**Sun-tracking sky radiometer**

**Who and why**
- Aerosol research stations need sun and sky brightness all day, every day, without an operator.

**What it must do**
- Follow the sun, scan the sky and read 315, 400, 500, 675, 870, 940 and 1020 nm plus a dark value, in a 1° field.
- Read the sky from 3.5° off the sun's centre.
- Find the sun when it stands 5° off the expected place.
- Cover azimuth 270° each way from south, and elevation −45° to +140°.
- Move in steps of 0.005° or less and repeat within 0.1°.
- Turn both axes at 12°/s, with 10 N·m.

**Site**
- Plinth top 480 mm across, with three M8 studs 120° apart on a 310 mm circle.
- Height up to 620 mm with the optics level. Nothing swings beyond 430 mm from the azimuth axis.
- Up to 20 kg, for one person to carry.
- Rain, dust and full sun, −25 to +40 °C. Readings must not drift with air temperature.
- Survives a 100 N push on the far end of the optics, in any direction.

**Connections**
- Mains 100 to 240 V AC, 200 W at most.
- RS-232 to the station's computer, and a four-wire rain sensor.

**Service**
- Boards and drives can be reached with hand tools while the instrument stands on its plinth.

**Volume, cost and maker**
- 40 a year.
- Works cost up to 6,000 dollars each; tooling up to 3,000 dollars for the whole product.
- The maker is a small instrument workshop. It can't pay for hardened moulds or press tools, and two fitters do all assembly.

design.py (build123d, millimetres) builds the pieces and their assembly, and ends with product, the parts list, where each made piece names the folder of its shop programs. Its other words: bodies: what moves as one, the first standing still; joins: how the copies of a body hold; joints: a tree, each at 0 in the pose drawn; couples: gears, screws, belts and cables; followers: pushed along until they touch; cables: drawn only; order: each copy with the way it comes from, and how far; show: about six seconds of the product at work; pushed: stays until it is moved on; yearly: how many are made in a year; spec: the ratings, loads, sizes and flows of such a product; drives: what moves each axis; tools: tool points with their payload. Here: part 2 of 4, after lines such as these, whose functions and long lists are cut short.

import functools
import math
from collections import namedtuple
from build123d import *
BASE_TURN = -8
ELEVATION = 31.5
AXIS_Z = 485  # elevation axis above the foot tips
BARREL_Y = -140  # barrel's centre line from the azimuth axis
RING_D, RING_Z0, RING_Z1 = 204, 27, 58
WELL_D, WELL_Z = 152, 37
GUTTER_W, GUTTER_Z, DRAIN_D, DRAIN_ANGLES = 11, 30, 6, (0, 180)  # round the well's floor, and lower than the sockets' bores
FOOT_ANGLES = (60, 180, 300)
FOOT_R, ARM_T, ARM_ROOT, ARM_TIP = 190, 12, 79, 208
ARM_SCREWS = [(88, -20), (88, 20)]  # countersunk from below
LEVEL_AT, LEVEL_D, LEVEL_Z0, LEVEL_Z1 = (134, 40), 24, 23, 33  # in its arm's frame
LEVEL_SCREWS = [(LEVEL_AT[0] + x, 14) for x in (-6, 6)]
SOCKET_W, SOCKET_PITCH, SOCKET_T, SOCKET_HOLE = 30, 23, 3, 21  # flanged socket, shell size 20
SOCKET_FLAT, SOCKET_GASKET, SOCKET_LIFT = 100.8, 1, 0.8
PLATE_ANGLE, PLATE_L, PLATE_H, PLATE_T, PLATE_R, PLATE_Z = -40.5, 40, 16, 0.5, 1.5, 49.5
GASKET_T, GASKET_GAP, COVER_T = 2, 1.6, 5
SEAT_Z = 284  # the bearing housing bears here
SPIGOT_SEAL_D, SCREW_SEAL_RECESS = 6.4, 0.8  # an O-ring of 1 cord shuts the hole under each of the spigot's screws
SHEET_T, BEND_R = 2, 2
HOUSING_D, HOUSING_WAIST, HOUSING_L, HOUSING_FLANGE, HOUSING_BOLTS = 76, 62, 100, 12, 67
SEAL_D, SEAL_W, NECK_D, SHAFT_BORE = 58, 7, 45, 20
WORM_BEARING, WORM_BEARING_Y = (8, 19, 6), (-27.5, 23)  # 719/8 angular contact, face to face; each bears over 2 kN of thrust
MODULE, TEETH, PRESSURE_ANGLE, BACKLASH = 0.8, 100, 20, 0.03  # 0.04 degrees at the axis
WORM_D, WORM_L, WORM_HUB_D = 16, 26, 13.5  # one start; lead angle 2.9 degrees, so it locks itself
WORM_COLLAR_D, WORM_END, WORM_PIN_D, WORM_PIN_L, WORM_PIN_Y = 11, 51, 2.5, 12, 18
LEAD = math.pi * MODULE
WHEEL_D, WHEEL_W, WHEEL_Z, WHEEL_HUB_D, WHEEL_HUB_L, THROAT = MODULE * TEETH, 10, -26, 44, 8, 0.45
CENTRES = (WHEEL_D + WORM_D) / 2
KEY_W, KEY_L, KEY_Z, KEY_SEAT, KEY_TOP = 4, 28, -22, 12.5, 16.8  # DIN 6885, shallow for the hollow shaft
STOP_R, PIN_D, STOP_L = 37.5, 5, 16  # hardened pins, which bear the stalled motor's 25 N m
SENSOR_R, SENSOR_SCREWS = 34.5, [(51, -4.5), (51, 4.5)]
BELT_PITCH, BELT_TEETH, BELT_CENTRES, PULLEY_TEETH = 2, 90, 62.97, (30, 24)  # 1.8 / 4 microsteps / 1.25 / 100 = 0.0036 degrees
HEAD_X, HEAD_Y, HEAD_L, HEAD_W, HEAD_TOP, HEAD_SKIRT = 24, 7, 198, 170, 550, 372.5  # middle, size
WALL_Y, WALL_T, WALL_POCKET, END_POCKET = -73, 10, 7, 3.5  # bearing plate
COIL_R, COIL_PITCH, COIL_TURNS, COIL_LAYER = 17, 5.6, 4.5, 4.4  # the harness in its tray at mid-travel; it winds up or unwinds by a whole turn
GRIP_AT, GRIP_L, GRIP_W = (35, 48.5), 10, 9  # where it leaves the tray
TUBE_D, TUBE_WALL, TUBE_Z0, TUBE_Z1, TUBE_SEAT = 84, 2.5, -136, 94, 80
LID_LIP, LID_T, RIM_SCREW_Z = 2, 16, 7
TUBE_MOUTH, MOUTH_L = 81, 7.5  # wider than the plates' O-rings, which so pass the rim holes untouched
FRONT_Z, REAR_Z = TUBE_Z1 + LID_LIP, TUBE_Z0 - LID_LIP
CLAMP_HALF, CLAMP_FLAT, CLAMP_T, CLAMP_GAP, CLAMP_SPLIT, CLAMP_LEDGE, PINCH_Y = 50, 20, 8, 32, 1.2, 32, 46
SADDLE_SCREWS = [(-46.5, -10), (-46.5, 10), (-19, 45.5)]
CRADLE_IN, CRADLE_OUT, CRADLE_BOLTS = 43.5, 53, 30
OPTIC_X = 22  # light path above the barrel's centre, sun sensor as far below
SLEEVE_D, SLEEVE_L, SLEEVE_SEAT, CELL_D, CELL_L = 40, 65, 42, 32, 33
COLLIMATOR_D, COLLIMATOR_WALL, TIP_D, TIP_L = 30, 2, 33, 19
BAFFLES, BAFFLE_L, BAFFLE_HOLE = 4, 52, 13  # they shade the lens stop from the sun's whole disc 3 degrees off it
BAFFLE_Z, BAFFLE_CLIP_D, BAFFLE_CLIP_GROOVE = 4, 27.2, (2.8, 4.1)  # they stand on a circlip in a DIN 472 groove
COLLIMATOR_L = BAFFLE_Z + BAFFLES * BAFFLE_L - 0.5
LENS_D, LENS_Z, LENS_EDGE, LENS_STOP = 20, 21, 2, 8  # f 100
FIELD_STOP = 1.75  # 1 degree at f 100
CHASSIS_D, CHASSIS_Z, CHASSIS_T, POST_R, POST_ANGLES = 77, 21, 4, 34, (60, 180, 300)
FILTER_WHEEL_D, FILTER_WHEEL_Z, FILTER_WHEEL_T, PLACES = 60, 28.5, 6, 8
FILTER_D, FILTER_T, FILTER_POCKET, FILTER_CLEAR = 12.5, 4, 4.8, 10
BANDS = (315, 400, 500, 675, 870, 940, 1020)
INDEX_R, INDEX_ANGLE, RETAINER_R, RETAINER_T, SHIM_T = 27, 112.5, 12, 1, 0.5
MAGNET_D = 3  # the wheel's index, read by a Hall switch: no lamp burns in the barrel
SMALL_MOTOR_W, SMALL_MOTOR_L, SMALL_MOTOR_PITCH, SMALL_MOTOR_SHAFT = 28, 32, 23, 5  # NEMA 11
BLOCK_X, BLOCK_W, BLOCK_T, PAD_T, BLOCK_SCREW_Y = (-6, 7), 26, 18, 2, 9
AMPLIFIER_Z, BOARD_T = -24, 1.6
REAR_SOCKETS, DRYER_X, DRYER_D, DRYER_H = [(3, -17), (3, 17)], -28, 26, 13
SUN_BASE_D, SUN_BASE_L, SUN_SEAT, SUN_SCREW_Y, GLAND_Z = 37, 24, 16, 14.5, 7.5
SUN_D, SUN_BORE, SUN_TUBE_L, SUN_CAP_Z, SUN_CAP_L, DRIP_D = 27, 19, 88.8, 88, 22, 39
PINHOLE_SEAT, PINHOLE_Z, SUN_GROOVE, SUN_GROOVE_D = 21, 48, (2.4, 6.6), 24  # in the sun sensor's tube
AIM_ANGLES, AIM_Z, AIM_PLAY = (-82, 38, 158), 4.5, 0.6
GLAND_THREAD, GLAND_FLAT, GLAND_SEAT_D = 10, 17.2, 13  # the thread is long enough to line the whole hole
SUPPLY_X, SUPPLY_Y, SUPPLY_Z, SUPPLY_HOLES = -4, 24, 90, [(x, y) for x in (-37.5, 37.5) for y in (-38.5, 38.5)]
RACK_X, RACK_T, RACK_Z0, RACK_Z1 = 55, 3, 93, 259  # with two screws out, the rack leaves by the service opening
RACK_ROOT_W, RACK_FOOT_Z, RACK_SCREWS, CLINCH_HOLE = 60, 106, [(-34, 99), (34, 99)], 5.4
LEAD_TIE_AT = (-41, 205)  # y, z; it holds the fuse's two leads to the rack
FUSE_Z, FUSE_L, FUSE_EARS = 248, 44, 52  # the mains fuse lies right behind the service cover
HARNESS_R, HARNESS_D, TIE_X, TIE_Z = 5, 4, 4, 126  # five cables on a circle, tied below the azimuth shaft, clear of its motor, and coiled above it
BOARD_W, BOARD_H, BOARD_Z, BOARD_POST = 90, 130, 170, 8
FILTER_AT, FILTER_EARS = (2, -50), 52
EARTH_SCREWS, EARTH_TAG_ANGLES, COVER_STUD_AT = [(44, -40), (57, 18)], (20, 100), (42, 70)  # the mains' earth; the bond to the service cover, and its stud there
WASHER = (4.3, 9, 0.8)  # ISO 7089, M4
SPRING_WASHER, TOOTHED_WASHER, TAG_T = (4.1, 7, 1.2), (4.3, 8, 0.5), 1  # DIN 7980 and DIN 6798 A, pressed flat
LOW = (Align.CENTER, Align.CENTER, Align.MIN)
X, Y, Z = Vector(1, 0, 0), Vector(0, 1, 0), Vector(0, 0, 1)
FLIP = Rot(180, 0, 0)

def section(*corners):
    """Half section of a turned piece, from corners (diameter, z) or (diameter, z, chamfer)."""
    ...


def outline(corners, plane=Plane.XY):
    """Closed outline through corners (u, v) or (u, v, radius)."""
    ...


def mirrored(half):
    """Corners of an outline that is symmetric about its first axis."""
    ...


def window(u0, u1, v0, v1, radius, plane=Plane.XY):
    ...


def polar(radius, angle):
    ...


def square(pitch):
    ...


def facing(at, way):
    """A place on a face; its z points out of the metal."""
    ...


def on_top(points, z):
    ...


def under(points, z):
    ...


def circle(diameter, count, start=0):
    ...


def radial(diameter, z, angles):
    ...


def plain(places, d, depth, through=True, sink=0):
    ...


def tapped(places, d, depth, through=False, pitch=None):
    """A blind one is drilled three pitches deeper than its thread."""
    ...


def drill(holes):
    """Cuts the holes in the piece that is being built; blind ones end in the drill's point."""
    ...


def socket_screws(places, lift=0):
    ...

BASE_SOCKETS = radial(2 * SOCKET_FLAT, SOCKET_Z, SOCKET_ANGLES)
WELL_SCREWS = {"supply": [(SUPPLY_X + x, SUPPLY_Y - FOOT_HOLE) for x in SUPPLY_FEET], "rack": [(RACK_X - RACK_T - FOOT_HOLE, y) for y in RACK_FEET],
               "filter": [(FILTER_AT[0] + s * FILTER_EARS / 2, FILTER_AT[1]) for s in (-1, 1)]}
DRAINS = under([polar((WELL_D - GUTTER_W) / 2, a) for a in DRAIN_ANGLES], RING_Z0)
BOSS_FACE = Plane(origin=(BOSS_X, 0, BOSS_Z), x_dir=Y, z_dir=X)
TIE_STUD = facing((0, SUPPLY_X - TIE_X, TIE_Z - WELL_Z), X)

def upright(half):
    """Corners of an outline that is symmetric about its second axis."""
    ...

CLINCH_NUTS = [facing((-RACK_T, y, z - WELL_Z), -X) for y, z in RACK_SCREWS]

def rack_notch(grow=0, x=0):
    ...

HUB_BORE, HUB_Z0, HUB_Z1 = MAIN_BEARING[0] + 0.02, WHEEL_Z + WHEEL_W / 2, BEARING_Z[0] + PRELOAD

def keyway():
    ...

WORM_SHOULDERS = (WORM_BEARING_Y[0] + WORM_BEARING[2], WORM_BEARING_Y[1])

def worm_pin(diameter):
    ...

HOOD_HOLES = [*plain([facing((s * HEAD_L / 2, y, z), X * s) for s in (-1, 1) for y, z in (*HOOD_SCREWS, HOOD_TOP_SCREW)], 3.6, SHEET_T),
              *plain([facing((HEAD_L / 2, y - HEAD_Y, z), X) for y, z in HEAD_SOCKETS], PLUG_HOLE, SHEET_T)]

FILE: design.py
def make_hood(holes=HOOD_HOLES):
    """Sun shield over the top and both ends, open below so that air rises behind it."""
    t, w, outer = SHEET_T, HEAD_L / 2, BEND_R + SHEET_T
    with BuildPart() as hood:
        extrude(outline([(-w, HEAD_SKIRT), (-w, HEAD_TOP, outer), (w, HEAD_TOP, outer), (w, HEAD_SKIRT), (w - t, HEAD_SKIRT), (w - t, HEAD_TOP - t, BEND_R),
                         (t - w, HEAD_TOP - t, BEND_R), (t - w, HEAD_SKIRT)], Plane.XZ), HEAD_W / 2, both=True)
        drill(holes)
    return hood.part


# ================================================================ barrel arm and clamps
CRADLE_SCREWS = [facing((x, CRADLE_IN, z), -Y) for x, z in circle(CRADLE_BOLTS, 4, 45)]
BARREL_ARM_HOLES = [*plain(CRADLE_SCREWS, 4.5, CRADLE_OUT - CRADLE_IN, sink=9),
                    *tapped(on_top(SADDLE_SCREWS, CLAMP_GAP / 2) + under(SADDLE_SCREWS, -CLAMP_GAP / 2), 3, 9)]
CRADLE_PILOT = (SHAFT_BORE - 0.06, 3)


def make_barrel_arm(holes=BARREL_ARM_HOLES):
    """Reaches from the elevation shaft round under the barrel, and spaces the two clamps."""
    diagonal, shelf = CLAMP_HALF + CLAMP_FLAT, 7 - CLAMP_HALF
    with BuildPart() as arm:
        extrude(outline([(-CLAMP_HALF, -CLAMP_FLAT), (-CLAMP_HALF, CLAMP_FLAT), (CRADLE_OUT - diagonal, CRADLE_OUT), (CLAMP_GAP / 2, CRADLE_OUT),
                         (CLAMP_GAP / 2, CRADLE_IN), (-17.3, CRADLE_IN, 8), (shelf, 17.8, 8), (shelf, -CLAMP_FLAT)]), CLAMP_GAP / 2, both=True)
        with Locations(facing((0, CRADLE_OUT, 0), Y)):
            Cylinder(CRADLE_PILOT[0] / 2, CRADLE_PILOT[1], align=LOW)
        drill(holes)
    return arm.part


def pinch_screws(x):
    return [facing((x, s * PINCH_Y, 0), X) for s in (-1, 1)]


SADDLE_HOLES = [*plain(on_top(SADDLE_SCREWS, CLAMP_T / 2) + under(SADDLE_SCREWS, -CLAMP_T / 2), 3.4, CLAMP_T / 2, sink=6.8),  # sunk on both faces, to suit either side
                *tapped(pinch_screws(0), 4, 10)]
CLAMP_CAP_HOLES = plain(pinch_screws(CLAMP_LEDGE), 4.3, CLAMP_LEDGE - CLAMP_SPLIT)


def make_clamp_saddle(holes=SADDLE_HOLES):
    with BuildPart() as saddle:
        extrude(outline(mirrored([(0, CLAMP_HALF), (-CLAMP_FLAT, CLAMP_HALF), (-CLAMP_HALF - 1, CLAMP_FLAT)])), CLAMP_T / 2, both=True)
        Cylinder(TUBE_D / 2, CLAMP_T, mode=Mode.SUBTRACT)
        drill(holes)
    return saddle.part


def make_clamp_cap(holes=CLAMP_CAP_HOLES):
    with BuildPart() as cap:
        extrude(outline(mirrored([(CLAMP_SPLIT, CLAMP_HALF), (CLAMP_LEDGE, CLAMP_HALF), (CLAMP_LEDGE, 40, 2.2), (42, 37), (CLAMP_HALF, CLAMP_FLAT + 1)])), CLAMP_T / 2, both=True)
        Cylinder(TUBE_D / 2, CLAMP_T, mode=Mode.SUBTRACT)
        drill(holes)
    return cap.part


# ================================================================ barrel
RIM_ANGLES = (45, 135, 225, 315)
RIM_SCREWS = radial(TUBE_D, FRONT_Z - RIM_SCREW_Z, RIM_ANGLES) + radial(TUBE_D, REAR_Z + RIM_SCREW_Z, RIM_ANGLES)
BARREL_TUBE_HOLES = plain(RIM_SCREWS, 3.4, TUBE_WALL)


def make_barrel_tube(holes=BARREL_TUBE_HOLES):
    seat = [(TUBE_MOUTH, 0, 0.3), (TUBE_MOUTH, MOUTH_L), (TUBE_SEAT, MOUTH_L + 1.5), (TUBE_SEAT, LID_T), (TUBE_D - 2 * TUBE_WALL, LID_T + 1)]  # from either end
    with BuildPart() as tube:
        revolve(section((TUBE_D, TUBE_Z0), (TUBE_D, TUBE_Z1), *[(d, TUBE_Z1 - z, *edge) for d, z, *edge in seat], *[(d, TUBE_Z0 + z, *edge) for d, z, *edge in seat[::-1]]), Axis.Z)
        drill(holes)
    return tube.part


LID_STEP, LID_SPIGOT, LID_GROOVE_Z, SEAL_RECESS = TUBE_MOUTH - 0.1, TUBE_SEAT - 0.1, -13, 1.2
LID_RIM_HOLES = tapped(radial(LID_STEP, -RIM_SCREW_Z, RIM_ANGLES), 3, 7.5)
POSTS = [polar(POST_R, a) for a in POST_ANGLES]
SUN_SCREWS = [(-OPTIC_X, s * SUN_SCREW_Y) for s in (-1, 1)]


def barrel_lid(port, recess, holes):
    """An end plate with its outer face on z = 0, a groove for an O-ring, and a recess for the port's O-ring."""
    groove, step = TUBE_SEAT - 2.4, 0.3 - LID_LIP - MOUTH_L
    with BuildPart() as lid:
        revolve(section((0, 0), (TUBE_D, 0, 0.4), (TUBE_D, -LID_LIP), (LID_STEP, -LID_LIP), (LID_STEP, step), (LID_SPIGOT, step - 0.5),
                        (LID_SPIGOT, LID_GROOVE_Z + 1), (groove, LID_GROOVE_Z + 1),
                        (groove, LID_GROOVE_Z - 1), (LID_SPIGOT, LID_GROOVE_Z - 1), (LID_SPIGOT, -LID_T, 0.6), (0, -LID_T)), Axis.Z)
        with Locations((port, 0, 0)):
            Cylinder(recess / 2, 2 * SEAL_RECESS, mode=Mode.SUBTRACT)
        drill(holes)
    return lid.part


FRONT_PLATE_HOLES = [*LID_RIM_HOLES, *tapped([Pos(OPTIC_X, 0, 0)], 24, LID_T, through=True, pitch=1), *plain(on_top(SUN_SCREWS, 0), 3.4, LID_T),
                     *tapped(under(POSTS, -LID_T), 3, 7), *plain([Pos(-OPTIC_X, 0, 0)], 3, LID_T)]  # the last lets the desiccant dry the sun sensor too
REAR_PLATE_HOLES = [*LID_RIM_HOLES, *tapped([Pos(DRYER_X, 0, 0)], 16, LID_T, through=True, pitch=1), *plain(on_top(REAR_SOCKETS, 0), SOCKET_HOLE, LID_T),
                    *tapped(socket_screws(on_top(REAR_SOCKETS, 0)), 3, 7)]


SCREW_SEAL_D = 6  # an O-ring shuts each hole of the sun sensor's screws


def make_front_plate(holes=FRONT_PLATE_HOLES):
    return barrel_lid(OPTIC_X, 28.5, holes + plain(on_top(SUN_SCREWS, 0), SCREW_SEAL_D, SCREW_SEAL_RECESS))


def make_rear_plate(holes=REAR_PLATE_HOLES):
    return barrel_lid(DRYER_X, 20.5, holes)


CELL_THREAD, RING_THREAD, LENS_SEAL_D = (-10, -2), (CELL_L - 6, CELL_L), 18
LENS_SAG, LENS_RING_SEAT = 1.1, 18.6
LENS_RING_Z = LENS_Z + LENS_EDGE + LENS_SAG * (1 - (LENS_RING_SEAT / LENS_D) ** 2)


def make_lens_cell():
    """The O-ring lies under the lens and seals glass to cell, so that water in the ring's thread gets no further."""
    rim, seal = LENS_Z + LENS_EDGE - 0.4, LENS_Z - SEAL_RECESS
    with BuildPart() as cell:
        revolve(section((LENS_STOP, CELL_THREAD[0], 2), (24, CELL_THREAD[0], 0.7), (24, CELL_THREAD[1]), (22.4, CELL_THREAD[1]), (22.4, 0), (CELL_D, 0), (CELL_D, CELL_L, 0.6),
                        (22, CELL_L), (22, RING_THREAD[0]), (21, RING_THREAD[0]), (21, rim + 0.4), (LENS_D + 0.2, rim), (LENS_D + 0.2, LENS_Z),
                        (LENS_SEAL_D, LENS_Z), (LENS_SEAL_D, seal), (LENS_STOP, seal)), Axis.Z)
    return cell.part


LENS_RING_H, LENS_RING_BORE = CELL_L - LENS_RING_Z, 15
LENS_RING_THREAD = (LENS_RING_H - 5.5, LENS_RING_H)
LENS_RING_HOLES = plain(on_top(circle(18, 2), LENS_RING_H), 1.5, 2, through=False)  # for a pin spanner


def make_lens_ring(holes=LENS_RING_HOLES):
    """It presses the lens down on the cell's ledge, which sets the squeeze of the O-ring."""
    nose = LENS_D + 0.8
    with BuildPart() as ring:
        revolve(section((LENS_RING_BORE, 0, (LENS_RING_SEAT - LENS_RING_BORE) / 2), (nose, 0), (nose, LENS_RING_THREAD[0]), (22, LENS_RING_THREAD[0] + 0.6), (22, LENS_RING_H, 0.6), (LENS_RING_BORE, LENS_RING_H)), Axis.Z)
        drill(holes)
    return ring.part


SLEEVE_SET_SCREWS, SLEEVE_SCREW = radial(SLEEVE_D, 7, (-55, 55)), radial(SLEEVE_D, 56, (-10,))
SLEEVE_HOLES = tapped(SLEEVE_SET_SCREWS + SLEEVE_SCREW, 3, 5.2, through=True)


def make_sleeve(holes=SLEEVE_HOLES):
    """The lens cover: it comes off with a hex key, and the collimator with it."""
    with BuildPart() as sleeve:
        revolve(section((CELL_D + 0.06, 0, 0.4), (SLEEVE_D, 0, 0.3), (SLEEVE_D, SLEEVE_L, 0.8), (COLLIMATOR_D + 0.1, SLEEVE_L, 0.4), (COLLIMATOR_D + 0.1, SLEEVE_SEAT),
                        (22, SLEEVE_SEAT), (22, CELL_L + 1), (CELL_D + 0.06, CELL_L + 1)), Axis.Z)
        drill(holes)
    return sleeve.part


COLLIMATOR_THREAD = (COLLIMATOR_L - 17, COLLIMATOR_L - 4.5)


def make_collimator():
    bore, (low, high) = COLLIMATOR_D - 2 * COLLIMATOR_WALL, BAFFLE_CLIP_GROOVE
    with BuildPart() as tube:
        revolve(section((bore, 0), (COLLIMATOR_D, 0, 0.5), (COLLIMATOR_D, COLLIMATOR_THREAD[1] - 0.8), (28.4, COLLIMATOR_THREAD[1]), (28.4, COLLIMATOR_L), (bore, COLLIMATOR_L),
                        (bore, high), (BAFFLE_CLIP_D, high), (BAFFLE_CLIP_D, low), (bore, low)), Axis.Z)
    return tube.part


BAFFLE_BORE, BAFFLE_T, BAFFLE_BEVEL = 23.5, 1.2, 0.9


def make_baffle():
    """A stop and its spacer in one."""
    outside = COLLIMATOR_D - 2 * COLLIMATOR_WALL - 0.3
    with BuildPart() as baffle:
        revolve(section((BAFFLE_BORE, 0), (outside, 0, 0.3), (outside, BAFFLE_L), (BAFFLE_HOLE, BAFFLE_L), (BAFFLE_HOLE, BAFFLE_L - BAFFLE_T, BAFFLE_BEVEL),
                        (BAFFLE_BORE, BAFFLE_L - BAFFLE_T)), Axis.Z)
    return baffle.part


TIP_THREAD, TIP_HOLE = (0, 13), 18


def make_tip_ring():
    with BuildPart() as ring:
        revolve(section((COLLIMATOR_D, 0), (TIP_D, 0, 0.3), (TIP_D, TIP_L, 1), (TIP_HOLE, TIP_L, 0.5), (TIP_HOLE, TIP_L - 2), (COLLIMATOR_D - 1, TIP_L - 2),
                        (COLLIMATOR_D - 1, TIP_THREAD[1]), (COLLIMATOR_D, TIP_THREAD[1])), Axis.Z)
    return ring.part


BLOCK_SCREWS = [(0, s * BLOCK_SCREW_Y) for s in (-1, 1)]
CHASSIS_HOLES = [*plain(on_top(POSTS + [(OPTIC_X + x, y) for x, y in BLOCK_SCREWS], CHASSIS_T), 3.4, CHASSIS_T),
                 *plain(on_top(square(SMALL_MOTOR_PITCH), CHASSIS_T), 2.9, CHASSIS_T), *plain(on_top([polar(INDEX_R, INDEX_ANGLE)], CHASSIS_T), 5.1, CHASSIS_T)]


def make_optics_chassis(holes=CHASSIS_HOLES):
    with BuildPart() as chassis:
        Cylinder(CHASSIS_D / 2, CHASSIS_T, align=LOW)
        drill(plain([Pos(0, 0, CHASSIS_T)], 22.3, CHASSIS_T) + plain([Pos(OPTIC_X, 0, CHASSIS_T)], 6, CHASSIS_T))
        drill(holes)
    return chassis.part


FILTERS = circle(2 * OPTIC_X, PLACES)[:len(BANDS)]  # the last place stays shut, for the dark reading
RETAINER_SCREWS = circle(2 * RETAINER_R, 4, 22.5)
HUB_SCREW = radial(14, FILTER_WHEEL_T + 4, (90,))[0]
FILTER_WHEEL_HOLES = [*plain(on_top(FILTERS, FILTER_WHEEL_T), FILTER_CLEAR, FILTER_WHEEL_T), *tapped(on_top(RETAINER_SCREWS, FILTER_WHEEL_T), 2, FILTER_WHEEL_T, through=True),
                      *plain(on_top([polar(INDEX_R, INDEX_ANGLE)], FILTER_WHEEL_T), MAGNET_D + 0.1, FILTER_WHEEL_T), *tapped([HUB_SCREW], 3, 5.2, through=True)]


def make_filter_wheel(holes=FILTER_WHEEL_HOLES):
    with BuildPart() as wheel:
        revolve(section((SMALL_MOTOR_SHAFT, 0, 0.3), (FILTER_WHEEL_D, 0, 0.3), (FILTER_WHEEL_D, FILTER_WHEEL_T, 0.3), (14, FILTER_WHEEL_T), (14, FILTER_WHEEL_T + 8, 0.4),
                        (SMALL_MOTOR_SHAFT, FILTER_WHEEL_T + 8)), Axis.Z)
        with Locations(*on_top(FILTERS, FILTER_WHEEL_T - FILTER_POCKET)):
            Cylinder(FILTER_D / 2 + 0.1, FILTER_POCKET, align=LOW, mode=Mode.SUBTRACT)
        drill(holes)
    return wheel.part


def make_filter_retainer():
    with BuildPart() as retainer:
        Cylinder(FILTER_WHEEL_D / 2, RETAINER_T, align=LOW)
        for places, d in (([(0, 0)], 14.4), (FILTERS, FILTER_CLEAR), (RETAINER_SCREWS, 2.4)):
            drill(plain(on_top(places, RETAINER_T), d, RETAINER_T))
    return retainer.part


THERMISTOR_AT = (3.5, 5.8)
DETECTOR_BLOCK_HOLES = [*plain([Pos(0, 0, BLOCK_T)], 6, BLOCK_T), *tapped(on_top(BLOCK_SCREWS, BLOCK_T), 3, 7), *plain(under([THERMISTOR_AT], 0), 2.1, 6, through=False)]
STOP_SEAT, DIODE_SEAT, DIODE_POCKET = 9.2, 8.4, 5


def block_outline(grow=0):
    return window(BLOCK_X[0], BLOCK_X[1] + grow, -BLOCK_W / 2 - grow, BLOCK_W / 2 + grow, 1)


def make_detector_block(holes=DETECTOR_BLOCK_HOLES):
    """Held at 40 C."""
    with BuildPart() as block:
        extrude(block_outline(), BLOCK_T)
        with Locations((0, 0, BLOCK_T)):
            Cylinder(STOP_SEAT / 2, 2 * SHIM_T, mode=Mode.SUBTRACT)
        Cylinder(DIODE_SEAT / 2, DIODE_POCKET, align=LOW, mode=Mode.SUBTRACT)  # TO-5 can
        drill(holes)
    return block.part


def make_insulating_pad():
    with BuildPart() as pad:
        extrude(block_outline(), PAD_T)
        drill(plain([Pos(0, 0, PAD_T)], 6, PAD_T) + plain(on_top(BLOCK_SCREWS, PAD_T), 3.4, PAD_T))
    return pad.part


JACKET_T = 15


def make_foam_jacket():
    w, back = BLOCK_W / 2, BLOCK_X[1] + 1
    with BuildPart() as jacket:
        extrude(outline(mirrored([(back + 5, w + 4, 6), (BLOCK_X[0], w + 4), (BLOCK_X[0], w), (back, w)])), JACKET_T)
    return jacket.part


def stop_disc(diameter, hole):
    with BuildPart() as disc:
        Cylinder(diameter / 2, SHIM_T, align=LOW)
        Hole(hole / 2)
    return disc.part


def make_field_stop():
    return stop_disc(9, FIELD_STOP)


def make_amplifier_board():  # seven-range current amplifier and converter
    with BuildPart() as board:
        with BuildSketch() as shape:
            Circle(CHASSIS_D / 2)
            with Locations((0, CHASSIS_D / 2), (0, -CHASSIS_D / 2)):
                Circle(10, mode=Mode.SUBTRACT)  # the leads pass here
        extrude(amount=BOARD_T)
        drill(plain(on_top(POSTS, BOARD_T), 3.2, BOARD_T))
    return board.part


DRYER_THREAD, DRYER_END, DRYER_BORE, FLUTE_D, FLUTE_Z = (-14, -2), -32, 11.5, 6, 2
CAPSULE_L, CAPSULE_GRIP = 48, 10  # its head stands out of the case, for two fingers
FLUTES = circle(DRYER_D + FLUTE_D - 1.8, 10)


def dryer_blank():
    return section((DRYER_BORE, DRYER_END, 0.4), (14.4, DRYER_END, 0.4), (14.4, DRYER_THREAD[0]), (16, DRYER_THREAD[0] + 0.8), (16, DRYER_THREAD[1]), (14.4, DRYER_THREAD[1]),
                   (14.4, 0), (DRYER_D, 0), (DRYER_D, DRYER_H, 0.6), (19.2, DRYER_H), (19.2, DRYER_H - 2.5), (DRYER_BORE, DRYER_H - 2.5))


def make_desiccant_case():
    with BuildPart() as case:
        revolve(dryer_blank(), Axis.Z)
        with Locations(*on_top(FLUTES, FLUTE_Z)):
            Cylinder(FLUTE_D / 2, DRYER_H, align=LOW, mode=Mode.SUBTRACT)
    return case.part


SUN_DIODE_SEAT, DIODE_FLANGE_SEAT, DIODE_FLANGE_T, DIODE_TAB_AT, DIODE_TAB_D = 14.2, 15.5, 0.6, (0, 8), 2  # TO-8 can, clocked by its tab
SUN_SEAL_D, SUN_SEAL_Z = 24.8, SUN_SEAT - 0.75  # for an O-ring of 1 cord, under the tube's end
DIODE_Z = SUN_SEAL_Z - DIODE_FLANGE_T
AIM_SCREWS = radial(SUN_BASE_D, SUN_SEAT + AIM_Z, AIM_ANGLES)
GLAND = radial(2 * GLAND_FLAT, GLAND_Z, (180,))[0]
SUN_BASE_HOLES = [*tapped(under([(0, y) for _, y in SUN_SCREWS], 0), 3, 10), *tapped(AIM_SCREWS, 3, 4.6, through=True), *tapped([GLAND], 8, 9.3, through=True)]


def make_sun_sensor_base(holes=SUN_BASE_HOLES):
    socket_d = SUN_D + 2 * AIM_PLAY
    with BuildPart() as base:
        revolve(section((22.5, 0), (SUN_BASE_D, 0, 0.3), (SUN_BASE_D, SUN_BASE_L, 0.6), (socket_d, SUN_BASE_L, 0.3), (socket_d, SUN_SEAT), (SUN_SEAL_D, SUN_SEAT),
                        (SUN_SEAL_D, SUN_SEAL_Z), (DIODE_FLANGE_SEAT, SUN_SEAL_Z), (DIODE_FLANGE_SEAT, DIODE_Z), (SUN_DIODE_SEAT, DIODE_Z),
                        (SUN_DIODE_SEAT, 13), (18, 13), (18, SEAL_RECESS), (22.5, SEAL_RECESS)), Axis.Z)
        with Locations((*DIODE_TAB_AT, DIODE_Z)):
            Cylinder(DIODE_TAB_D / 2, DIODE_FLANGE_T, align=LOW, mode=Mode.SUBTRACT)
        with Locations(GLAND):  # spot face for the gland's seal
            Cylinder(GLAND_SEAT_D / 2, 2, align=LOW, mode=Mode.SUBTRACT)
        drill(holes)
    return base.part


SUN_SHOULDER = SUN_CAP_Z - SUN_SEAT  # the cap seats here, which sets the squeeze of the O-ring under its window
SUN_THREAD, SUN_CAP_THREAD = (SUN_SHOULDER + 2, SUN_SHOULDER + 11), (0, 13)
SUN_CAP_HOLE = 16


def make_sun_sensor_tube():
    """The aiming screws bear on the groove's slanted flank, and so draw the tube down on its seal."""
    low, high = SUN_GROOVE
    with BuildPart() as tube:
        revolve(section((SUN_BORE, PINHOLE_Z), (PINHOLE_SEAT, PINHOLE_Z), (PINHOLE_SEAT, 0, 0.2), (SUN_D, 0, 0.2),
                        (SUN_D, low), (SUN_GROOVE_D, low + (SUN_D - SUN_GROOVE_D) / 2), (SUN_GROOVE_D, high), (SUN_D, high), (SUN_D, SUN_SHOULDER), (22.4, SUN_SHOULDER), (22.4, SUN_THREAD[0]), (24, SUN_THREAD[0]), (24, SUN_THREAD[1] - 0.8),
                        (22.4, SUN_THREAD[1]), (22.4, SUN_TUBE_L), (SUN_BORE, SUN_TUBE_L)), Axis.Z)
    return tube.part


def make_sun_sensor_cap():
    with BuildPart() as cap:
        revolve(section((24, 0), (DRIP_D, 0, 0.3), (DRIP_D, 2.5, 0.3), (SUN_D, 2.5), (SUN_D, SUN_CAP_L, 0.6), (SUN_CAP_HOLE, SUN_CAP_L, 0.6), (SUN_CAP_HOLE, SUN_CAP_L - 2),
                        (23, SUN_CAP_L - 2), (23, SUN_CAP_THREAD[1]), (24, SUN_CAP_THREAD[1])), Axis.Z)
    return cap.part


def make_pinhole_disc():  # 47 ahead of the four elements, which its spot reaches up to 6.5 degrees off the sun
    return stop_disc(PINHOLE_SEAT - 0.3, 3)


# ================================================================ bought parts
def hex_socket(across, top, depth):
    with BuildSketch(Plane.XY.offset(top)) as socket:
        RegularPolygon(across / 2, 6, major_radius=False)
    extrude(socket.sketch, -depth, mode=Mode.SUBTRACT)


@functools.cache
def screw(standard, d, length):
    """The origin lies under the head; for countersunk and set screws, on top."""
    shank = [(0, -length), (d, -length, 0.1 * d)]
    with BuildPart() as part:
        if standard == "ISO4762":
            head = {2: 3.8, 2.5: 4.5, 3: 5.5, 4: 7, 5: 8.5, 6: 10}[d]
            revolve(section(*shank, (d, 0), (head, 0), (head, d, 0.1 * d), (0, d)), Axis.Z)
            hex_socket(0.8 * d, d, 0.55 * d)
        elif standard == "ISO7380":
            head, tall = {3: 5.7, 4: 7.6, 5: 9.5, 6: 10.5}[d], 0.55 * d
            revolve(outline([(0, -length), (0.4 * d, -length), (d / 2, 0.1 * d - length), (d / 2, 0), (head / 2, 0), (head / 2, 0.2 * tall), (0.33 * head, tall, 0.45 * d), (0, tall)], Plane.XZ), Axis.Z)
            hex_socket(0.63 * d, tall, 0.35 * d)
        elif standard == "ISO7045":
            head, tall = {2: (4, 1.6), 2.5: (5, 2.1), 3: (5.6, 2.4), 4: (8, 3.1)}[d]
            revolve(outline([(0, -length), (0.4 * d, -length), (d / 2, 0.1 * d - length), (d / 2, 0), (head / 2, 0), (head / 2, tall, 0.6 * tall), (0, tall)], Plane.XZ), Axis.Z)
            with Locations(Pos(0, 0, tall), Pos(0, 0, tall) * Rot(0, 0, 90)):
                Box(d, 0.2 * d, tall, mode=Mode.SUBTRACT)
        elif standard == "ISO10642":
            revolve(section(*shank, (d, -0.62 * d), (2.24 * d, 0), (0, 0)), Axis.Z)
            hex_socket(0.63 * d, 0, 0.4 * d)
        else:
            revolve(section(*shank, (d, 0), (0, 0)), Axis.Z)
            hex_socket(d / 2, 0, 0.45 * d)
    return part.part


@functools.cache
def bush(bore, outside, length):
    """A plain ring, disc or pin, standing on z = 0."""
    with BuildPart() as part:
        revolve(section((bore, 0), (outside, 0), (outside, length), (bore, length)), Axis.Z)
    return part.part


def inner_ring(bore, outside, width):
    return bush(bore, bore + 0.32 * (outside - bore), width)


def outer_ring(bore, outside, width):
    return bush(bore + 0.32 * (outside - bore) + 0.2, outside, width)


@functools.cache
def o_ring(bore, cord):
    with BuildPart() as ring:
        Torus((bore + cord) / 2, cord / 2)
    return ring.part


@functools.cache
def standoff(length, stud=6):
    """M3, with its stud below z = 0."""
    with BuildPart() as post:
        with BuildSketch():
            RegularPolygon(2.75, 6, major_radius=False)
        extrude(amount=length)
        with Locations((0, 0, -stud / 2)):
            Cylinder(1.5, stud)
        drill(plain([Pos(0, 0, length)], 3, 6.5))
    return post.part


def nut(d, across, tall):
    with BuildPart() as part:
        with BuildSketch():
            RegularPolygon(across / 2, 6, major_radius=False)
            Circle(d / 2, mode=Mode.SUBTRACT)
        extrude(amount=tall)
    return part.part


def make_clinch_nut():
    with BuildPart() as part:
        revolve(section((4, -0.9), (CLINCH_HOLE, -0.9), (CLINCH_HOLE, 0), (7.9, 0), (7.9, 2), (4, 2)), Axis.Z)
    return part.part


def make_tie_stud():
    """Its head lies flush with the sheet's far face, z = 0."""
    with BuildPart() as stud:
        revolve(section((0, 0), (3, 0), (3, 10, 0.35), (0, 10)), Axis.Z)
    return stud.part


STUD_L = 10


def make_cover_stud():
    with BuildPart() as stud:
        revolve(section((0, 0), (4, 0), (4, STUD_L, 0.4), (0, STUD_L)), Axis.Z)
    return stud.part


def make_spring_washer():
    with BuildPart() as washer:
        add(bush(*SPRING_WASHER))
        with Locations(Pos(SPRING_WASHER[1] / 2, 0, SPRING_WASHER[2] / 2) * Rot(30, 0, 0)):
            Box(4, 0.25, 5, mode=Mode.SUBTRACT)
    return washer.part


PINCH_L = 40


def make_pinch_screw():
    """Its spring washer is captive, and stands on z = 0."""
    bore, outside, tall = SPRING_WASHER
    with BuildPart() as part:
        add(bush(0, outside, tall))
        revolve(section((bore, tall - 0.2), (outside, tall - 0.2), (outside, tall), (bore, tall)), Axis.Z, mode=Mode.SUBTRACT)
        with Locations((0, 0, tall)):
            add(screw("ISO4762", 4, PINCH_L))
    return part.part


def make_toothed_washer():
    with BuildPart() as washer:
        add(bush(*TOOTHED_WASHER))
        with PolarLocations(TOOTHED_WASHER[1] / 2, 11):
            Box(2, 0.4, 2, mode=Mode.SUBTRACT)
    return washer.part


def make_drain_plug():
    """Its gauze lies on z = 0, and keeps insects out."""
    with BuildPart() as plug:
        revolve(section((0, 0), (DRAIN_D, 0), (DRAIN_D, GUTTER_Z - RING_Z0, 0.3), (DRAIN_D - 1.2, GUTTER_Z - RING_Z0), (DRAIN_D - 1.2, 0.5), (0, 0.5)), Axis.Z)
        with GridLocations(1.1, 1.1, 3, 3):
            Box(0.8, 0.8, 2, mode=Mode.SUBTRACT)
    return plug.part


def make_shaft_seal():
    """Air side on z = 0."""
    with BuildPart() as seal:
        revolve(section((SEAL_D, 0, 0.5), (SEAL_D, SEAL_W, 0.5), (SEAL_D - 3, SEAL_W), (SEAL_D - 3.6, 2), (NECK_D + 4, 2), (NECK_D + 5, 6.2), (NECK_D + 3, 6.6),
                        (NECK_D, 5), (NECK_D + 2.8, 2), (NECK_D + 3, 0)), Axis.Z)
    return seal.part


def make_shaft_nut():
    with BuildPart() as nut:
        add(bush(30, 38, 5))
        with PolarLocations(19, 6):
            Box(3.6, 4, 10, mode=Mode.SUBTRACT)
    return nut.part


EXTERNAL_CIRCLIP_T = 1.75  # ring thickness
EXTERNAL_CIRCLIP_LUG = 6.7  # height of the lugs, across the ring
EXTERNAL_CIRCLIP_B = 4.7  # ring's width opposite the gap
EXTERNAL_CIRCLIP_HOLE = 2.5  # plier holes
EXTERNAL_CIRCLIP_WIDE = 5.0  # width of a lug, along the ring
EXTERNAL_CIRCLIP_GROOVE = 42.5  # groove diameter
EXTERNAL_CIRCLIP_GAP = 5.6  # gap between the lugs, fitted


def make_external_circlip_ring():
    inner = EXTERNAL_CIRCLIP_GROOVE / 2  # it sits on the groove's floor
    across = EXTERNAL_CIRCLIP_GAP / 2 + EXTERNAL_CIRCLIP_WIDE / 2  # from the middle to a plier hole
    with BuildPart() as ring:
        with BuildSketch() as flat:
            with Locations((0, 0.2 * EXTERNAL_CIRCLIP_B)):
                Circle(inner + 0.8 * EXTERNAL_CIRCLIP_B)  # off centre: the ring thins towards its lugs
            with Locations((-across, -0.6 * inner), (across, -0.6 * inner)):
                Rectangle(EXTERNAL_CIRCLIP_WIDE, inner + EXTERNAL_CIRCLIP_LUG, align=(Align.CENTER, Align.MAX))
            Circle(inner + EXTERNAL_CIRCLIP_LUG, mode=Mode.INTERSECT)
            Circle(inner, mode=Mode.SUBTRACT)
            Rectangle(EXTERNAL_CIRCLIP_GAP, inner + 2 * EXTERNAL_CIRCLIP_LUG, align=(Align.CENTER, Align.MAX), mode=Mode.SUBTRACT)
            fillet(flat.vertices(), 0.15 * EXTERNAL_CIRCLIP_B)
            down = math.sqrt((inner + EXTERNAL_CIRCLIP_LUG - EXTERNAL_CIRCLIP_HOLE) ** 2 - across**2)
            with Locations((-across, -down), (across, -down)):
                Circle(EXTERNAL_CIRCLIP_HOLE / 2, mode=Mode.SUBTRACT)  # for the pliers
        extrude(amount=EXTERNAL_CIRCLIP_T)
    return ring.part

def make_baffle_clip():
    """DIN 472, sprung into its groove; the gap lies at -y."""
    r, wide, lug, gap, t = BAFFLE_CLIP_D / 2, 2.8, 4.7, 5.3, BAFFLE_Z - BAFFLE_CLIP_GROOVE[0]
    with BuildPart() as ring:
        with BuildSketch():
            Circle(r)
            with Locations((0, -0.2 * wide)):
                Circle(r - 0.8 * wide, mode=Mode.SUBTRACT)  # off centre: the ring thins towards its lugs
            with Locations((0, -r)):
                Rectangle(gap + 8, 2 * lug)
                Rectangle(gap, 3 * lug, mode=Mode.SUBTRACT)
            Circle(r, mode=Mode.INTERSECT)
            with Locations(*[(s * (gap / 2 + 2), lug - r - 1.8) for s in (-1, 1)]):
                Circle(1, mode=Mode.SUBTRACT)  # for the pliers
        extrude(amount=t)
    return ring.part


WORM_ROOT, WORM_TIP, FLANK = WORM_D - 2.5 * MODULE, WORM_D + 2 * MODULE, math.tan(math.radians(PRESSURE_ANGLE))


def worm_thread(diameter):
    """Thickness of the worm's thread at a diameter."""
    return LEAD / 2 - (diameter - WORM_D) * FLANK


def make_worm():
    """Right-handed; a groove lies on +x at z = 0."""
    top, turns, bore = WORM_TIP + 0.8, math.ceil(WORM_L / 2 / LEAD), WORM_BEARING[0] + 0.01
    groove = section(*[(d, s * (LEAD - worm_thread(d)) / 2) for d, s in ((WORM_ROOT, -1), (top, -1), (top, 1), (WORM_ROOT, 1))])
    turn = Solid.sweep(groove.face(), Edge.make_helix(LEAD, LEAD, WORM_D / 2), is_frenet=True)
    hub, end = WORM_HUB_D, WORM_SHOULDERS[1]
    blank = section((bore, -WORM_L / 2, 0.3), (hub, -WORM_L / 2), (WORM_TIP, 2 - WORM_L / 2), (WORM_TIP, WORM_L / 2 - 2), (hub, WORM_L / 2),
                    (hub, end, (hub - WORM_COLLAR_D) / 2), (bore, end))
    with BuildPart() as worm:
        Cylinder(WORM_TIP / 2 + 0.2, 2 * end + 2)
        for k in range(-turns, turns):
            add(Pos(0, 0, k * LEAD) * turn, mode=Mode.SUBTRACT)
        revolve(blank.rotate(Axis.Z, 50), Axis.Z, mode=Mode.INTERSECT)
        drill(plain(worm_pin(WORM_HUB_D), WORM_PIN_D, WORM_HUB_D))
    return worm.part


def wheel_flank(z, side):
    """Root, middle and tip of one flank of the gap on +x, at a height from mid-face: what the worm's section there generates as it rolls by."""
    pitch_r, reach = WHEEL_D / 2, WORM_D / 2 + 1.25 * MODULE
    root, tip = CENTRES - math.sqrt(reach**2 - z**2), pitch_r + 0.95 * MODULE + THROAT * (2 * z / WHEEL_W) ** 2

    def thread_side(x):
        return LEAD / math.tau * math.atan2(z, CENTRES - x) + side * (worm_thread(2 * math.hypot(z, CENTRES - x)) + BACKLASH) / 2

    points = []
    for x in (root, (root + tip) / 2, tip):
        y = (pitch_r - x) * 0.002 / (thread_side(x + 0.001) - thread_side(x - 0.001))  # where the flank's normal meets the pitch point
        points.append(Vector(x, y, z).rotate(Axis.Z, -math.degrees((y - thread_side(x)) / pitch_r)))
    return points


def wheel_teeth(z):
    flanks = [[[p.rotate(Axis.Z, 360 * k / TEETH) for p in flank] for k in range(TEETH)] for flank in (wheel_flank(z, -1), wheel_flank(z, 1))]
    edges = []
    for fall, rise, following in zip(*flanks, [*flanks[0][1:], flanks[0][0]]):
        edges += [Edge.make_three_point_arc(*fall[::-1]), Edge.make_line(fall[0], rise[0]), Edge.make_three_point_arc(*rise), Edge.make_line(rise[2], following[2])]
    return Face(Wire(edges))


def make_worm_wheel():
    """Throated: its teeth wrap round the worm, and touch it along lines."""
    low, high = -WHEEL_W / 2 - WHEEL_HUB_L, WHEEL_W / 2
    with BuildPart() as wheel:
        loft([wheel_teeth(WHEEL_W * k / 4) for k in range(-2, 3)])
        revolve(section((0, low), (WHEEL_HUB_D, low, 0.5), (WHEEL_HUB_D, 0), (0, 0)), Axis.Z)
        revolve(section((0, low), (HUB_BORE + 1, low), (HUB_BORE, low + 0.5), (HUB_BORE, high - 0.5), (HUB_BORE + 1, high), (0, high)), Axis.Z, mode=Mode.SUBTRACT)
        keyway()
    return wheel.part


def make_worm_pin():
    """ISO 8752, as it lies in its hole; it runs down from z = 0."""
    with BuildPart() as pin:
        revolve(section((WORM_PIN_D - 1, 0), (WORM_PIN_D, 0, 0.25), (WORM_PIN_D, -WORM_PIN_L, 0.25), (WORM_PIN_D - 1, -WORM_PIN_L)), Axis.Z)
        with Locations((0, -WORM_PIN_D / 2, 0)):
            Box(0.3, WORM_PIN_D, 3 * WORM_PIN_L, mode=Mode.SUBTRACT)
    return pin.part


def make_key():
    with BuildPart() as key:
        with BuildSketch():
            SlotOverall(KEY_L, KEY_W)
        extrude(amount=KEY_W)
        chamfer(key.faces().sort_by(Axis.Z)[0].edges() + key.faces().sort_by(Axis.Z)[-1].edges(), 0.2)
    return key.part


def make_stop_pin():
    """ISO 8734; the lead lies on z = 0."""
    with BuildPart() as pin:
        revolve(section((0, 0), (PIN_D - 0.4, 0), (PIN_D, 0.8), (PIN_D, STOP_L, 0.3), (0, STOP_L)), Axis.Z)
    return pin.part


def stepper_case(side, length, pitch, pilot, shaft, holes):
    """The flange lies on z = 0 and the leads leave at -y."""
    with BuildPart() as case:
        with Locations((0, 0, -length / 2)):
            Box(side, side, length)
        chamfer(case.edges().filter_by(Axis.Z), side / 14)
        Cylinder(pilot / 2, 1.6, align=LOW)
        if side > 50:  # room for the screws behind the flange
            with Locations(*[Pos(x * 1.13, y * 1.13, -5 - length) for x, y in square(pitch)]):
                Box(15, 15, length, align=LOW, mode=Mode.SUBTRACT)
        with Locations((0, -side / 2, 8 - length)):
            Box(8, 4, 5)
        drill(plain([Pos(0, 0, 1.6)], shaft + 0.2, 5.6) + plain(on_top(square(pitch), 0), *holes))
    return case.part


def stepper_shaft(d, length, flat):
    with BuildPart() as shaft:
        revolve(section((0, -3.8), (d, -3.8), (d, length, 0.4), (0, length)), Axis.Z)
        if flat:
            with Locations((d - flat, 0, length)):
                Box(d, d, 30, mode=Mode.SUBTRACT)
    return shaft.part


def pitch_radius(teeth):
    return teeth * BELT_PITCH / math.tau


PULLEY_HUB, PULLEY_SCREW_Z, BELT_Z, BELT_W = 16, 12.5, 1.5, 6


def pulley(teeth, bore):
    """A groove lies on +x."""
    tip = pitch_radius(teeth) - 0.254
    with BuildPart() as part:
        flange = 2 * tip + 3.4
        revolve(section((bore, 0), (flange, 0), (flange, 1), (2 * tip, 1), (2 * tip, 8), (flange, 8), (flange, 9), (PULLEY_HUB, 9), (PULLEY_HUB, 16), (bore, 16)), Axis.Z)
        with Locations((0, 0, 4.5)):
            with PolarLocations(tip, teeth):
                Box(1.52, 1.3, 7, mode=Mode.SUBTRACT)
        drill(plain(radial(PULLEY_HUB, PULLEY_SCREW_Z, (0, 90)), 4, PULLEY_HUB / 2 - 2))
    return part.part


BELT_RADII = [pitch_radius(n) for n in PULLEY_TEETH]
BELT_SLANT = math.asin((BELT_RADII[0] - BELT_RADII[1]) / BELT_CENTRES)
BELT_RUN = BELT_CENTRES * math.cos(BELT_SLANT)


def belt_point(s, out):
    """The point s along the pitch line, clockwise from the top of the worm's pulley, and so far outside it."""
    (r1, r2), a = BELT_RADII, BELT_SLANT
    wrap = r2 * (math.pi - 2 * a)
    if s < BELT_RUN:
        return (r1 + out) * math.sin(a) + s * math.cos(a), (r1 + out) * math.cos(a) - s * math.sin(a)
    if s < BELT_RUN + wrap:
        t = math.pi / 2 - a - (s - BELT_RUN) / r2
        return BELT_CENTRES + (r2 + out) * math.cos(t), (r2 + out) * math.sin(t)
    if s < 2 * BELT_RUN + wrap:
        x, y = belt_point(2 * BELT_RUN + wrap - s - 1e-9, out)
        return x, -y
    t = a - math.pi / 2 - (s - 2 * BELT_RUN - wrap) / r1
    return (r1 + out) * math.cos(t), (r1 + out) * math.sin(t)


def make_belt():
    tooth = [(-0.6, -0.26), (-0.3, -0.95), (0.3, -0.95), (0.6, -0.26)]
    inside = [belt_point((k + 0.5) * BELT_PITCH + s, out) for k in range(BELT_TEETH) for s, out in tooth]
    with BuildPart() as belt:
        with BuildSketch():
            Circle(BELT_RADII[0] + 0.4)
            with Locations((BELT_CENTRES, 0)):
                Circle(BELT_RADII[1] + 0.4)
            add(outline(mirrored([belt_point(0, 0.4), belt_point(BELT_RUN, 0.4)])))
            Polygon(*inside[::-1], align=None, mode=Mode.SUBTRACT)
        extrude(amount=BELT_W)
    return belt.part


def make_home_sensor():
    """In the unit's frame, under the gear plate; the flag passes through its slot."""
    with BuildPart() as sensor:
        extrude(window(SENSOR_R, SENSOR_R + 12, -3, 3, 0.5), -13.4)
        extrude(window(SENSOR_R + 11.5, SENSOR_R + 21.5, -8, 8, 1), -4)
        with Locations((SENSOR_R, 0, -6.7)):
            Box(18, 6, 5, mode=Mode.SUBTRACT)
        drill(plain(on_top(SENSOR_SCREWS, 0), 3.2, 4))
    return sensor.part


def contacts(pins, z):
    return on_top(circle(7 if pins < 5 else 11, pins), z)


def connector_keys(key):
    return [Rot(0, 0, a) * Pos(8.5, 0, 4) for a in (0, key)]


def socket(length, pins, key=180):
    """The flange's back lies on z = 0; the plug's lock nut clicks over the ridge. Its second key stands so many degrees from the first."""
    with BuildPart() as part:
        extrude(window(-SOCKET_W / 2, SOCKET_W / 2, -SOCKET_W / 2, SOCKET_W / 2, 3), SOCKET_T)
        revolve(section((0, -14), (16, -14), (20, -11), (20, 0), (21, 0), (21, 6.5), (21.8, 6.5), (21.8, 7.2), (21, 8.4), (21, length), (17, length), (17, 4), (0, 4)), Axis.Z)
        with Locations(*contacts(pins, 4)):
            Cylinder(1.2 if pins < 5 else 0.6, length - 5, align=LOW)
        with Locations(*connector_keys(key)):
            Box(2.4, 1.8, length - 4, align=LOW)
        drill(plain(socket_screws([Pos(0, 0, SOCKET_T)]), 3.4, SOCKET_T))
    return part.part


def make_socket_gasket():
    with BuildPart() as gasket:
        extrude(window(-SOCKET_W / 2, SOCKET_W / 2, -SOCKET_W / 2, SOCKET_W / 2, 3), SOCKET_GASKET)
        drill(plain([Pos(0, 0, SOCKET_GASKET)], SOCKET_HOLE, SOCKET_GASKET) + plain(socket_screws([Pos(0, 0, SOCKET_GASKET)]), 3.4, SOCKET_GASKET))
    return gasket.part


SOCKET_L, PLUG_L = 9, 60
SIGNAL_CODE, DRIVE_CODE, SUN_CODE = (10, 90), (7, 135), (5, 225)  # pins, and angle between the keys: no plug enters another's socket


def plug(pins, key):
    """Lock nut, insert, shell and cable clamp, measured from the socket's panel."""
    with BuildPart() as part:
        revolve(section((21.1, 3.5), (25, 3.5, 0.5), (25, 24, 1), (22, 24), (22, 36), (20, 48), (15, 49), (15, PLUG_L, 1), (7.5, PLUG_L), (7.5, PLUG_L - 4), (0, PLUG_L - 4),
                        (0, 4.2), (16.8, 4.2, 0.4), (16.8, SOCKET_L), (21.1, SOCKET_L), (21.1, 8.5), (21.9, 7.3), (21.9, 6.45), (21.1, 6.45)), Axis.Z)
        with Locations(*contacts(pins, 4)):
            Cylinder(0.65, SOCKET_L - 4.5, align=LOW, mode=Mode.SUBTRACT)
        with Locations(*connector_keys(key)):
            Box(2.7, 2.1, SOCKET_L - 4, align=LOW, mode=Mode.SUBTRACT)
        with Locations((0, 0, 18)):
            with PolarLocations(12.7, 16):
                Box(1.2, 1.6, 12, mode=Mode.SUBTRACT)
        extrude(window(-12, 12, -6.5, 6.5, 3, Plane.XY.offset(50)), PLUG_L - 54)
        with Locations(*[facing((x, -6.5, 53.5), -Y) for x in (-8.5, 8.5)]):
            Cylinder(2.3, 3)
    return part.part


LOOP_D = 7.5  # the two cables from head to barrel


def make_cable_marker():
    """A tie with a flag for the cable's name; the cable runs along z."""
    with BuildPart() as marker:
        Cylinder(LOOP_D / 2 + 1, 2.5)
        with Locations((LOOP_D / 2 + 0.5, 0, 0)):
            Box(1, 7, 18)
            Box(3.5, 4, 4, align=(Align.MIN, Align.CENTER, Align.CENTER))
        Cylinder(LOOP_D / 2, 20, mode=Mode.SUBTRACT)
    return marker.part


def make_gland():
    with BuildPart() as gland:
        with BuildSketch():
            RegularPolygon(5.5, 6, major_radius=False, rotation=30)
        extrude(amount=9)
        revolve(section((0, -GLAND_THREAD), (8, -GLAND_THREAD), (8, 0), (10, 0), (10, 12, 1.5), (0, 12)), Axis.Z)
        Hole(2.6)
    return gland.part


def make_power_supply():
    """Its base lies on z = 0, the terminals at +x."""
    with BuildPart() as supply:
        Box(99, 97, 30, align=LOW)
        with Locations((49.5, 0, 17)):
            Box(30, 97, 13, align=LOW, mode=Mode.SUBTRACT)
        with Locations(*[(42, 9.5 * k, 17) for k in range(-2, 3)]):
            Cylinder(3.3, 2.5, align=LOW)
        with Locations((-8, 0, 30)):
            with GridLocations(10, 10, 7, 8):
                Cylinder(2.5, 2, mode=Mode.SUBTRACT)
        drill(plain(under(SUPPLY_HOLES, 0), 3, 3))
    return supply.part


def make_mains_filter():
    with BuildPart() as part:
        extrude(window(-FILTER_EARS / 2 - 5, FILTER_EARS / 2 + 5, -6, 6, 4), 1.5)
        extrude(window(-19, 19, -14, 14, 3), 22)
        drill(plain(on_top([(s * FILTER_EARS / 2, 0) for s in (-1, 1)], 1.5), 4.5, 1.5))
    return part.part


def make_fuse_holder():
    with BuildPart() as holder:
        extrude(window(-FUSE_EARS / 2 - 4, FUSE_EARS / 2 + 4, -4, 4, 3), 3)
        extrude(window(-FUSE_L / 2, FUSE_L / 2, -7, 7, 1), 14)
        extrude(window(-14, 14, -5, 5, 1), 20)  # the carrier pulls out with the fuse
        drill(plain(on_top([(s * FUSE_EARS / 2, 0) for s in (-1, 1)], 3), 3.4, 3))
    return holder.part


def make_edge_grommet():
    """Lines the notch of the rack's foot, up to the rack."""
    with BuildPart() as grommet:
        extrude(rack_notch(), -RACK_T)
        for x in (1, -RACK_T):
            extrude(rack_notch(3, x), -1)
        extrude(rack_notch(-1, 1), -RACK_T - 2, mode=Mode.SUBTRACT)
        split(bisect_by=Plane.XY.offset(RACK_Z0 - WELL_Z - 0.5), keep=Keep.BOTTOM)
    return grommet.part


LEAD_D = 3  # single cores on the mains


def make_lead_tie():
    """It passes the rack's hole along z, and goes round the rack's edge and two leads."""
    left, top = -BOARD_W / 2 - LEAD_TIE_AT[0] - LEAD_D - 0.1, 2 * LEAD_D + 0.1
    with BuildPart() as tie:
        extrude(window(left - 1, 0.5, -1, top + 1, 1.2, Plane.XZ), 1.25, both=True)
        with Locations((-2, 0, top + 2)):
            Box(4, 4, 3)
        extrude(window(left, -0.5, 0, top, 0.2, Plane.XZ), 2, both=True, mode=Mode.SUBTRACT)
    return tie.part


HARNESS = circle(2 * HARNESS_R, 5, -144)
TIE_FOOT = facing((0, SUPPLY_Y - SHEET_T, 0), Y)


def make_harness_tie():
    """The bundle runs along z; the post is screwed on a stud in the supply's bracket."""
    r = HARNESS_R + HARNESS_D / 2
    with BuildPart() as tie:
        with BuildSketch(Plane(TIE_FOOT)):
            RegularPolygon(4, 6, major_radius=False)
        extrude(amount=SHEET_T - SUPPLY_Y + r)
        Cylinder(r + 1, 4)
        Cylinder(r, 4, mode=Mode.SUBTRACT)
        drill(plain([TIE_FOOT], 3, 10))
    return tie.part


LAYERS = [HARNESS_D / 2 + 0.6 + k * COIL_LAYER for k in range(len(HARNESS))]  # the cables' heights above the tray's floor


def make_harness_grip():
    with BuildPart() as grip:
        extrude(outline(upright([(GRIP_W / 2, 0, 1.5), (GRIP_W / 2, LAYERS[0] + LAYERS[-1])]), Plane.YZ), GRIP_L / 2, both=True)
        drill(plain([facing((GRIP_L / 2, 0, z), X) for z in LAYERS], HARNESS_D, GRIP_L))
    return grip.part


def make_earth_tag():
    with BuildPart() as tag:
        add(bush(4.3, 8, TAG_T))
        with Locations((3, 0, 0)):
            Box(8, 4, TAG_T, align=(Align.MIN, Align.CENTER, Align.MIN))
        with Locations((9, 0, 0)):
            Box(6, 4, 3.5, align=LOW)
    return tag.part


def make_lens():
    with BuildPart() as lens:
        with BuildSketch(Plane.XZ):
            with BuildLine():
                TangentArc((0, LENS_EDGE + LENS_SAG), (LENS_D / 2, LENS_EDGE), tangent=(1, 0))
                Polyline((LENS_D / 2, LENS_EDGE), (LENS_D / 2, 0), (0, 0), (0, LENS_EDGE + LENS_SAG))
            make_face()
        revolve(axis=Axis.Z)
    return lens.part


def make_heater():
    with BuildPart() as heater:
        Box(1, BLOCK_W - 4, JACKET_T, align=(Align.MIN, Align.CENTER, Align.MIN))
    return heater.part


def make_desiccant_capsule():
    """One light ring holds it; it draws out with some 30 N."""
    body, ring, head, z = DRYER_BORE - 0.3, DRYER_BORE + 0.08, DRYER_BORE + 2, CAPSULE_GRIP + 2
    with BuildPart() as capsule:
        revolve(section((0, 0), (head, 0, 0.5), (head, 2), (9, 3), (9, CAPSULE_GRIP - 3), (head, CAPSULE_GRIP - 1), (head, CAPSULE_GRIP), (body, CAPSULE_GRIP),
                        (body, z), (ring, z), (ring, z + 1), (body, z + 2), (body, CAPSULE_L, 0.5), (0, CAPSULE_L)), Axis.Z)
    return capsule.part


def make_quadrant_diode():
    with BuildPart() as diode:
        revolve(section((0, -3), (14, -3), (14, 0), (15.3, 0), (15.3, DIODE_FLANGE_T), (14, DIODE_FLANGE_T), (14, 3), (0, 3)), Axis.Z)
        with Locations(DIODE_TAB_AT):
            Box(1.6, 1, DIODE_FLANGE_T, align=LOW)
    return diode.part


# ================================================================ where each copy lies
BASE = Rot(0, 0, BASE_TURN)
BARREL = Pos(0, BARREL_Y, AXIS_Z) * Rot(0, ELEVATION - 90, 0)
UNIT = {"azimuth": BASE * Pos(0, 0, SEAT_Z - HOUSING_L) * Rot(0, 0, 180), "elevation": Pos(0, WALL_Y + WALL_T + HOUSING_L, AXIS_Z) * Rot(90, 0, 0)}
SHAFT_ANGLE = {"azimuth": 180 - BASE_TURN, "elevation": 180 - ELEVATION}  # of the key, in its unit
CARRIES = {"azimuth": ("base", "head"), "elevation": ("head", "barrel")}
FRONT, REAR = BARREL * Pos(0, 0, FRONT_Z), BARREL * Pos(0, 0, REAR_Z) * FLIP
OPTIC, SUN = FRONT * Pos(OPTIC_X, 0), FRONT * Pos(-OPTIC_X, 0)
CHASSIS, FILTER_WHEEL = BARREL * Pos(0, 0, CHASSIS_Z), BARREL * Pos(0, 0, FILTER_WHEEL_Z)
BLOCK = CHASSIS * Pos(OPTIC_X, 0, -PAD_T - BLOCK_T)
AMPLIFIER = BARREL * Pos(0, 0, AMPLIFIER_Z) * FLIP
SUPPLY = BASE * Location(Plane(origin=(SUPPLY_X, SUPPLY_Y, SUPPLY_Z), x_dir=-X, z_dir=Y))
CONTROLLER = BASE * Location(Plane(origin=(RACK_X + BOARD_POST, 0, BOARD_Z), x_dir=Y, z_dir=X))
RACK = BASE * Location(Plane(origin=(RACK_X - RACK_T, 0, 0), x_dir=Y, z_dir=X))
RACK_FOOT, FUSE = BASE * Pos(RACK_X - RACK_T, 0, WELL_Z), RACK * Pos(0, FUSE_Z, RACK_T)
SUPPLY_BRACKET = BASE * Pos(SUPPLY_X, SUPPLY_Y, WELL_Z) * Rot(0, 0, 90)
COVER_STUD = BASE * Location(BOSS_FACE) * Pos(*COVER_STUD_AT, GASKET_GAP) * FLIP * Rot(0, 0, 90)
AT, BODIES = {}, {"base": []}


def place(name, body, frame, places=(Pos(),)):
    """Adds copies of a piece to a body."""
    for at in places:
        AT.setdefault(name, []).append(frame * at)
        BODIES.setdefault(body, []).append(f"{name}-{len(AT[name])}")


def lifted(places, by):
    return [at * Pos(0, 0, by) for at in places]


def place_sockets(name, body, frame, places):
    place("Socket gasket", body, frame, places)
    place(name, body, frame, lifted(places, SOCKET_LIFT))
    place("Socket screw", body, frame, socket_screws(places, SOCKET_LIFT + SOCKET_T))


FEET = [Rot(0, 0, a) for a in FOOT_ANGLES]
place("Base ring", "base", BASE)
place("Foot arm", "base", BASE, lifted(FEET, RING_Z0))
place("Arm screw", "base", BASE, [foot * at for foot in FEET for at in under(ARM_SCREWS, RING_Z0)])
place("Levelling screw", "base", BASE, [foot * Pos(FOOT_R, 0) * Rot(0, 0, a) for foot, a in zip(FEET, (-15, 0, 35))])
place("Level holder", "base", BASE * FEET[1], on_top([LEVEL_AT], LEVEL_Z0))
place("Level vial", "base", BASE * FEET[1], on_top([LEVEL_AT], RING_Z0))
place("Level screw", "base", BASE * FEET[1], under(LEVEL_SCREWS, LEVEL_Z0))
place("Rating plate", "base", BASE * Rot(0, 0, PLATE_ANGLE) * Pos(0, 0, PLATE_Z))
for name, at in zip(("Power socket", "Data socket", "Rain socket"), BASE_SOCKETS):
    place_sockets(name, "base", BASE, [at])
place("Base O-ring", "base", Pos(0, 0, RING_Z1 + 3))
place("Drain plug", "base", BASE, [at * FLIP for at in DRAINS])
place("Supply bracket", "base", SUPPLY_BRACKET)
place("Tie stud", "base", SUPPLY_BRACKET * TIE_STUD * FLIP)
place("Power supply", "base", SUPPLY)
place("Supply screw", "base", SUPPLY, under(SUPPLY_HOLES, -SHEET_T))
place("Rack foot", "base", RACK_FOOT)
place("Clinch nut", "base", RACK_FOOT, CLINCH_NUTS)
place("Edge grommet", "base", RACK_FOOT)
place("Board rack", "base", RACK)
place("Lead tie", "base", RACK * Pos(*LEAD_TIE_AT))
place("Harness tie", "base", BASE * Pos(TIE_X, 0, TIE_Z))
place("Fuse holder", "base", FUSE)
place("Board screw", "base", FUSE, on_top([(s * FUSE_EARS / 2, 0) for s in (-1, 1)], 3))
place("Washer", "base", BASE, on_top(WELL_SCREWS["rack"], WELL_Z + RACK_T))
place("Rack screw", "base", BASE, on_top(WELL_SCREWS["rack"], WELL_Z + RACK_T + WASHER[2]))
place("Rack screw", "base", RACK, on_top(RACK_SCREWS, RACK_T))
place("Mains filter", "base", BASE * Pos(*FILTER_AT, WELL_Z))
place("Cover stud", "base", COVER_STUD)
EARTH_POINTS = [BASE * at * Rot(0, 0, angle) for at, angle in zip(on_top(EARTH_SCREWS, WELL_Z), EARTH_TAG_ANGLES)] + [COVER_STUD]
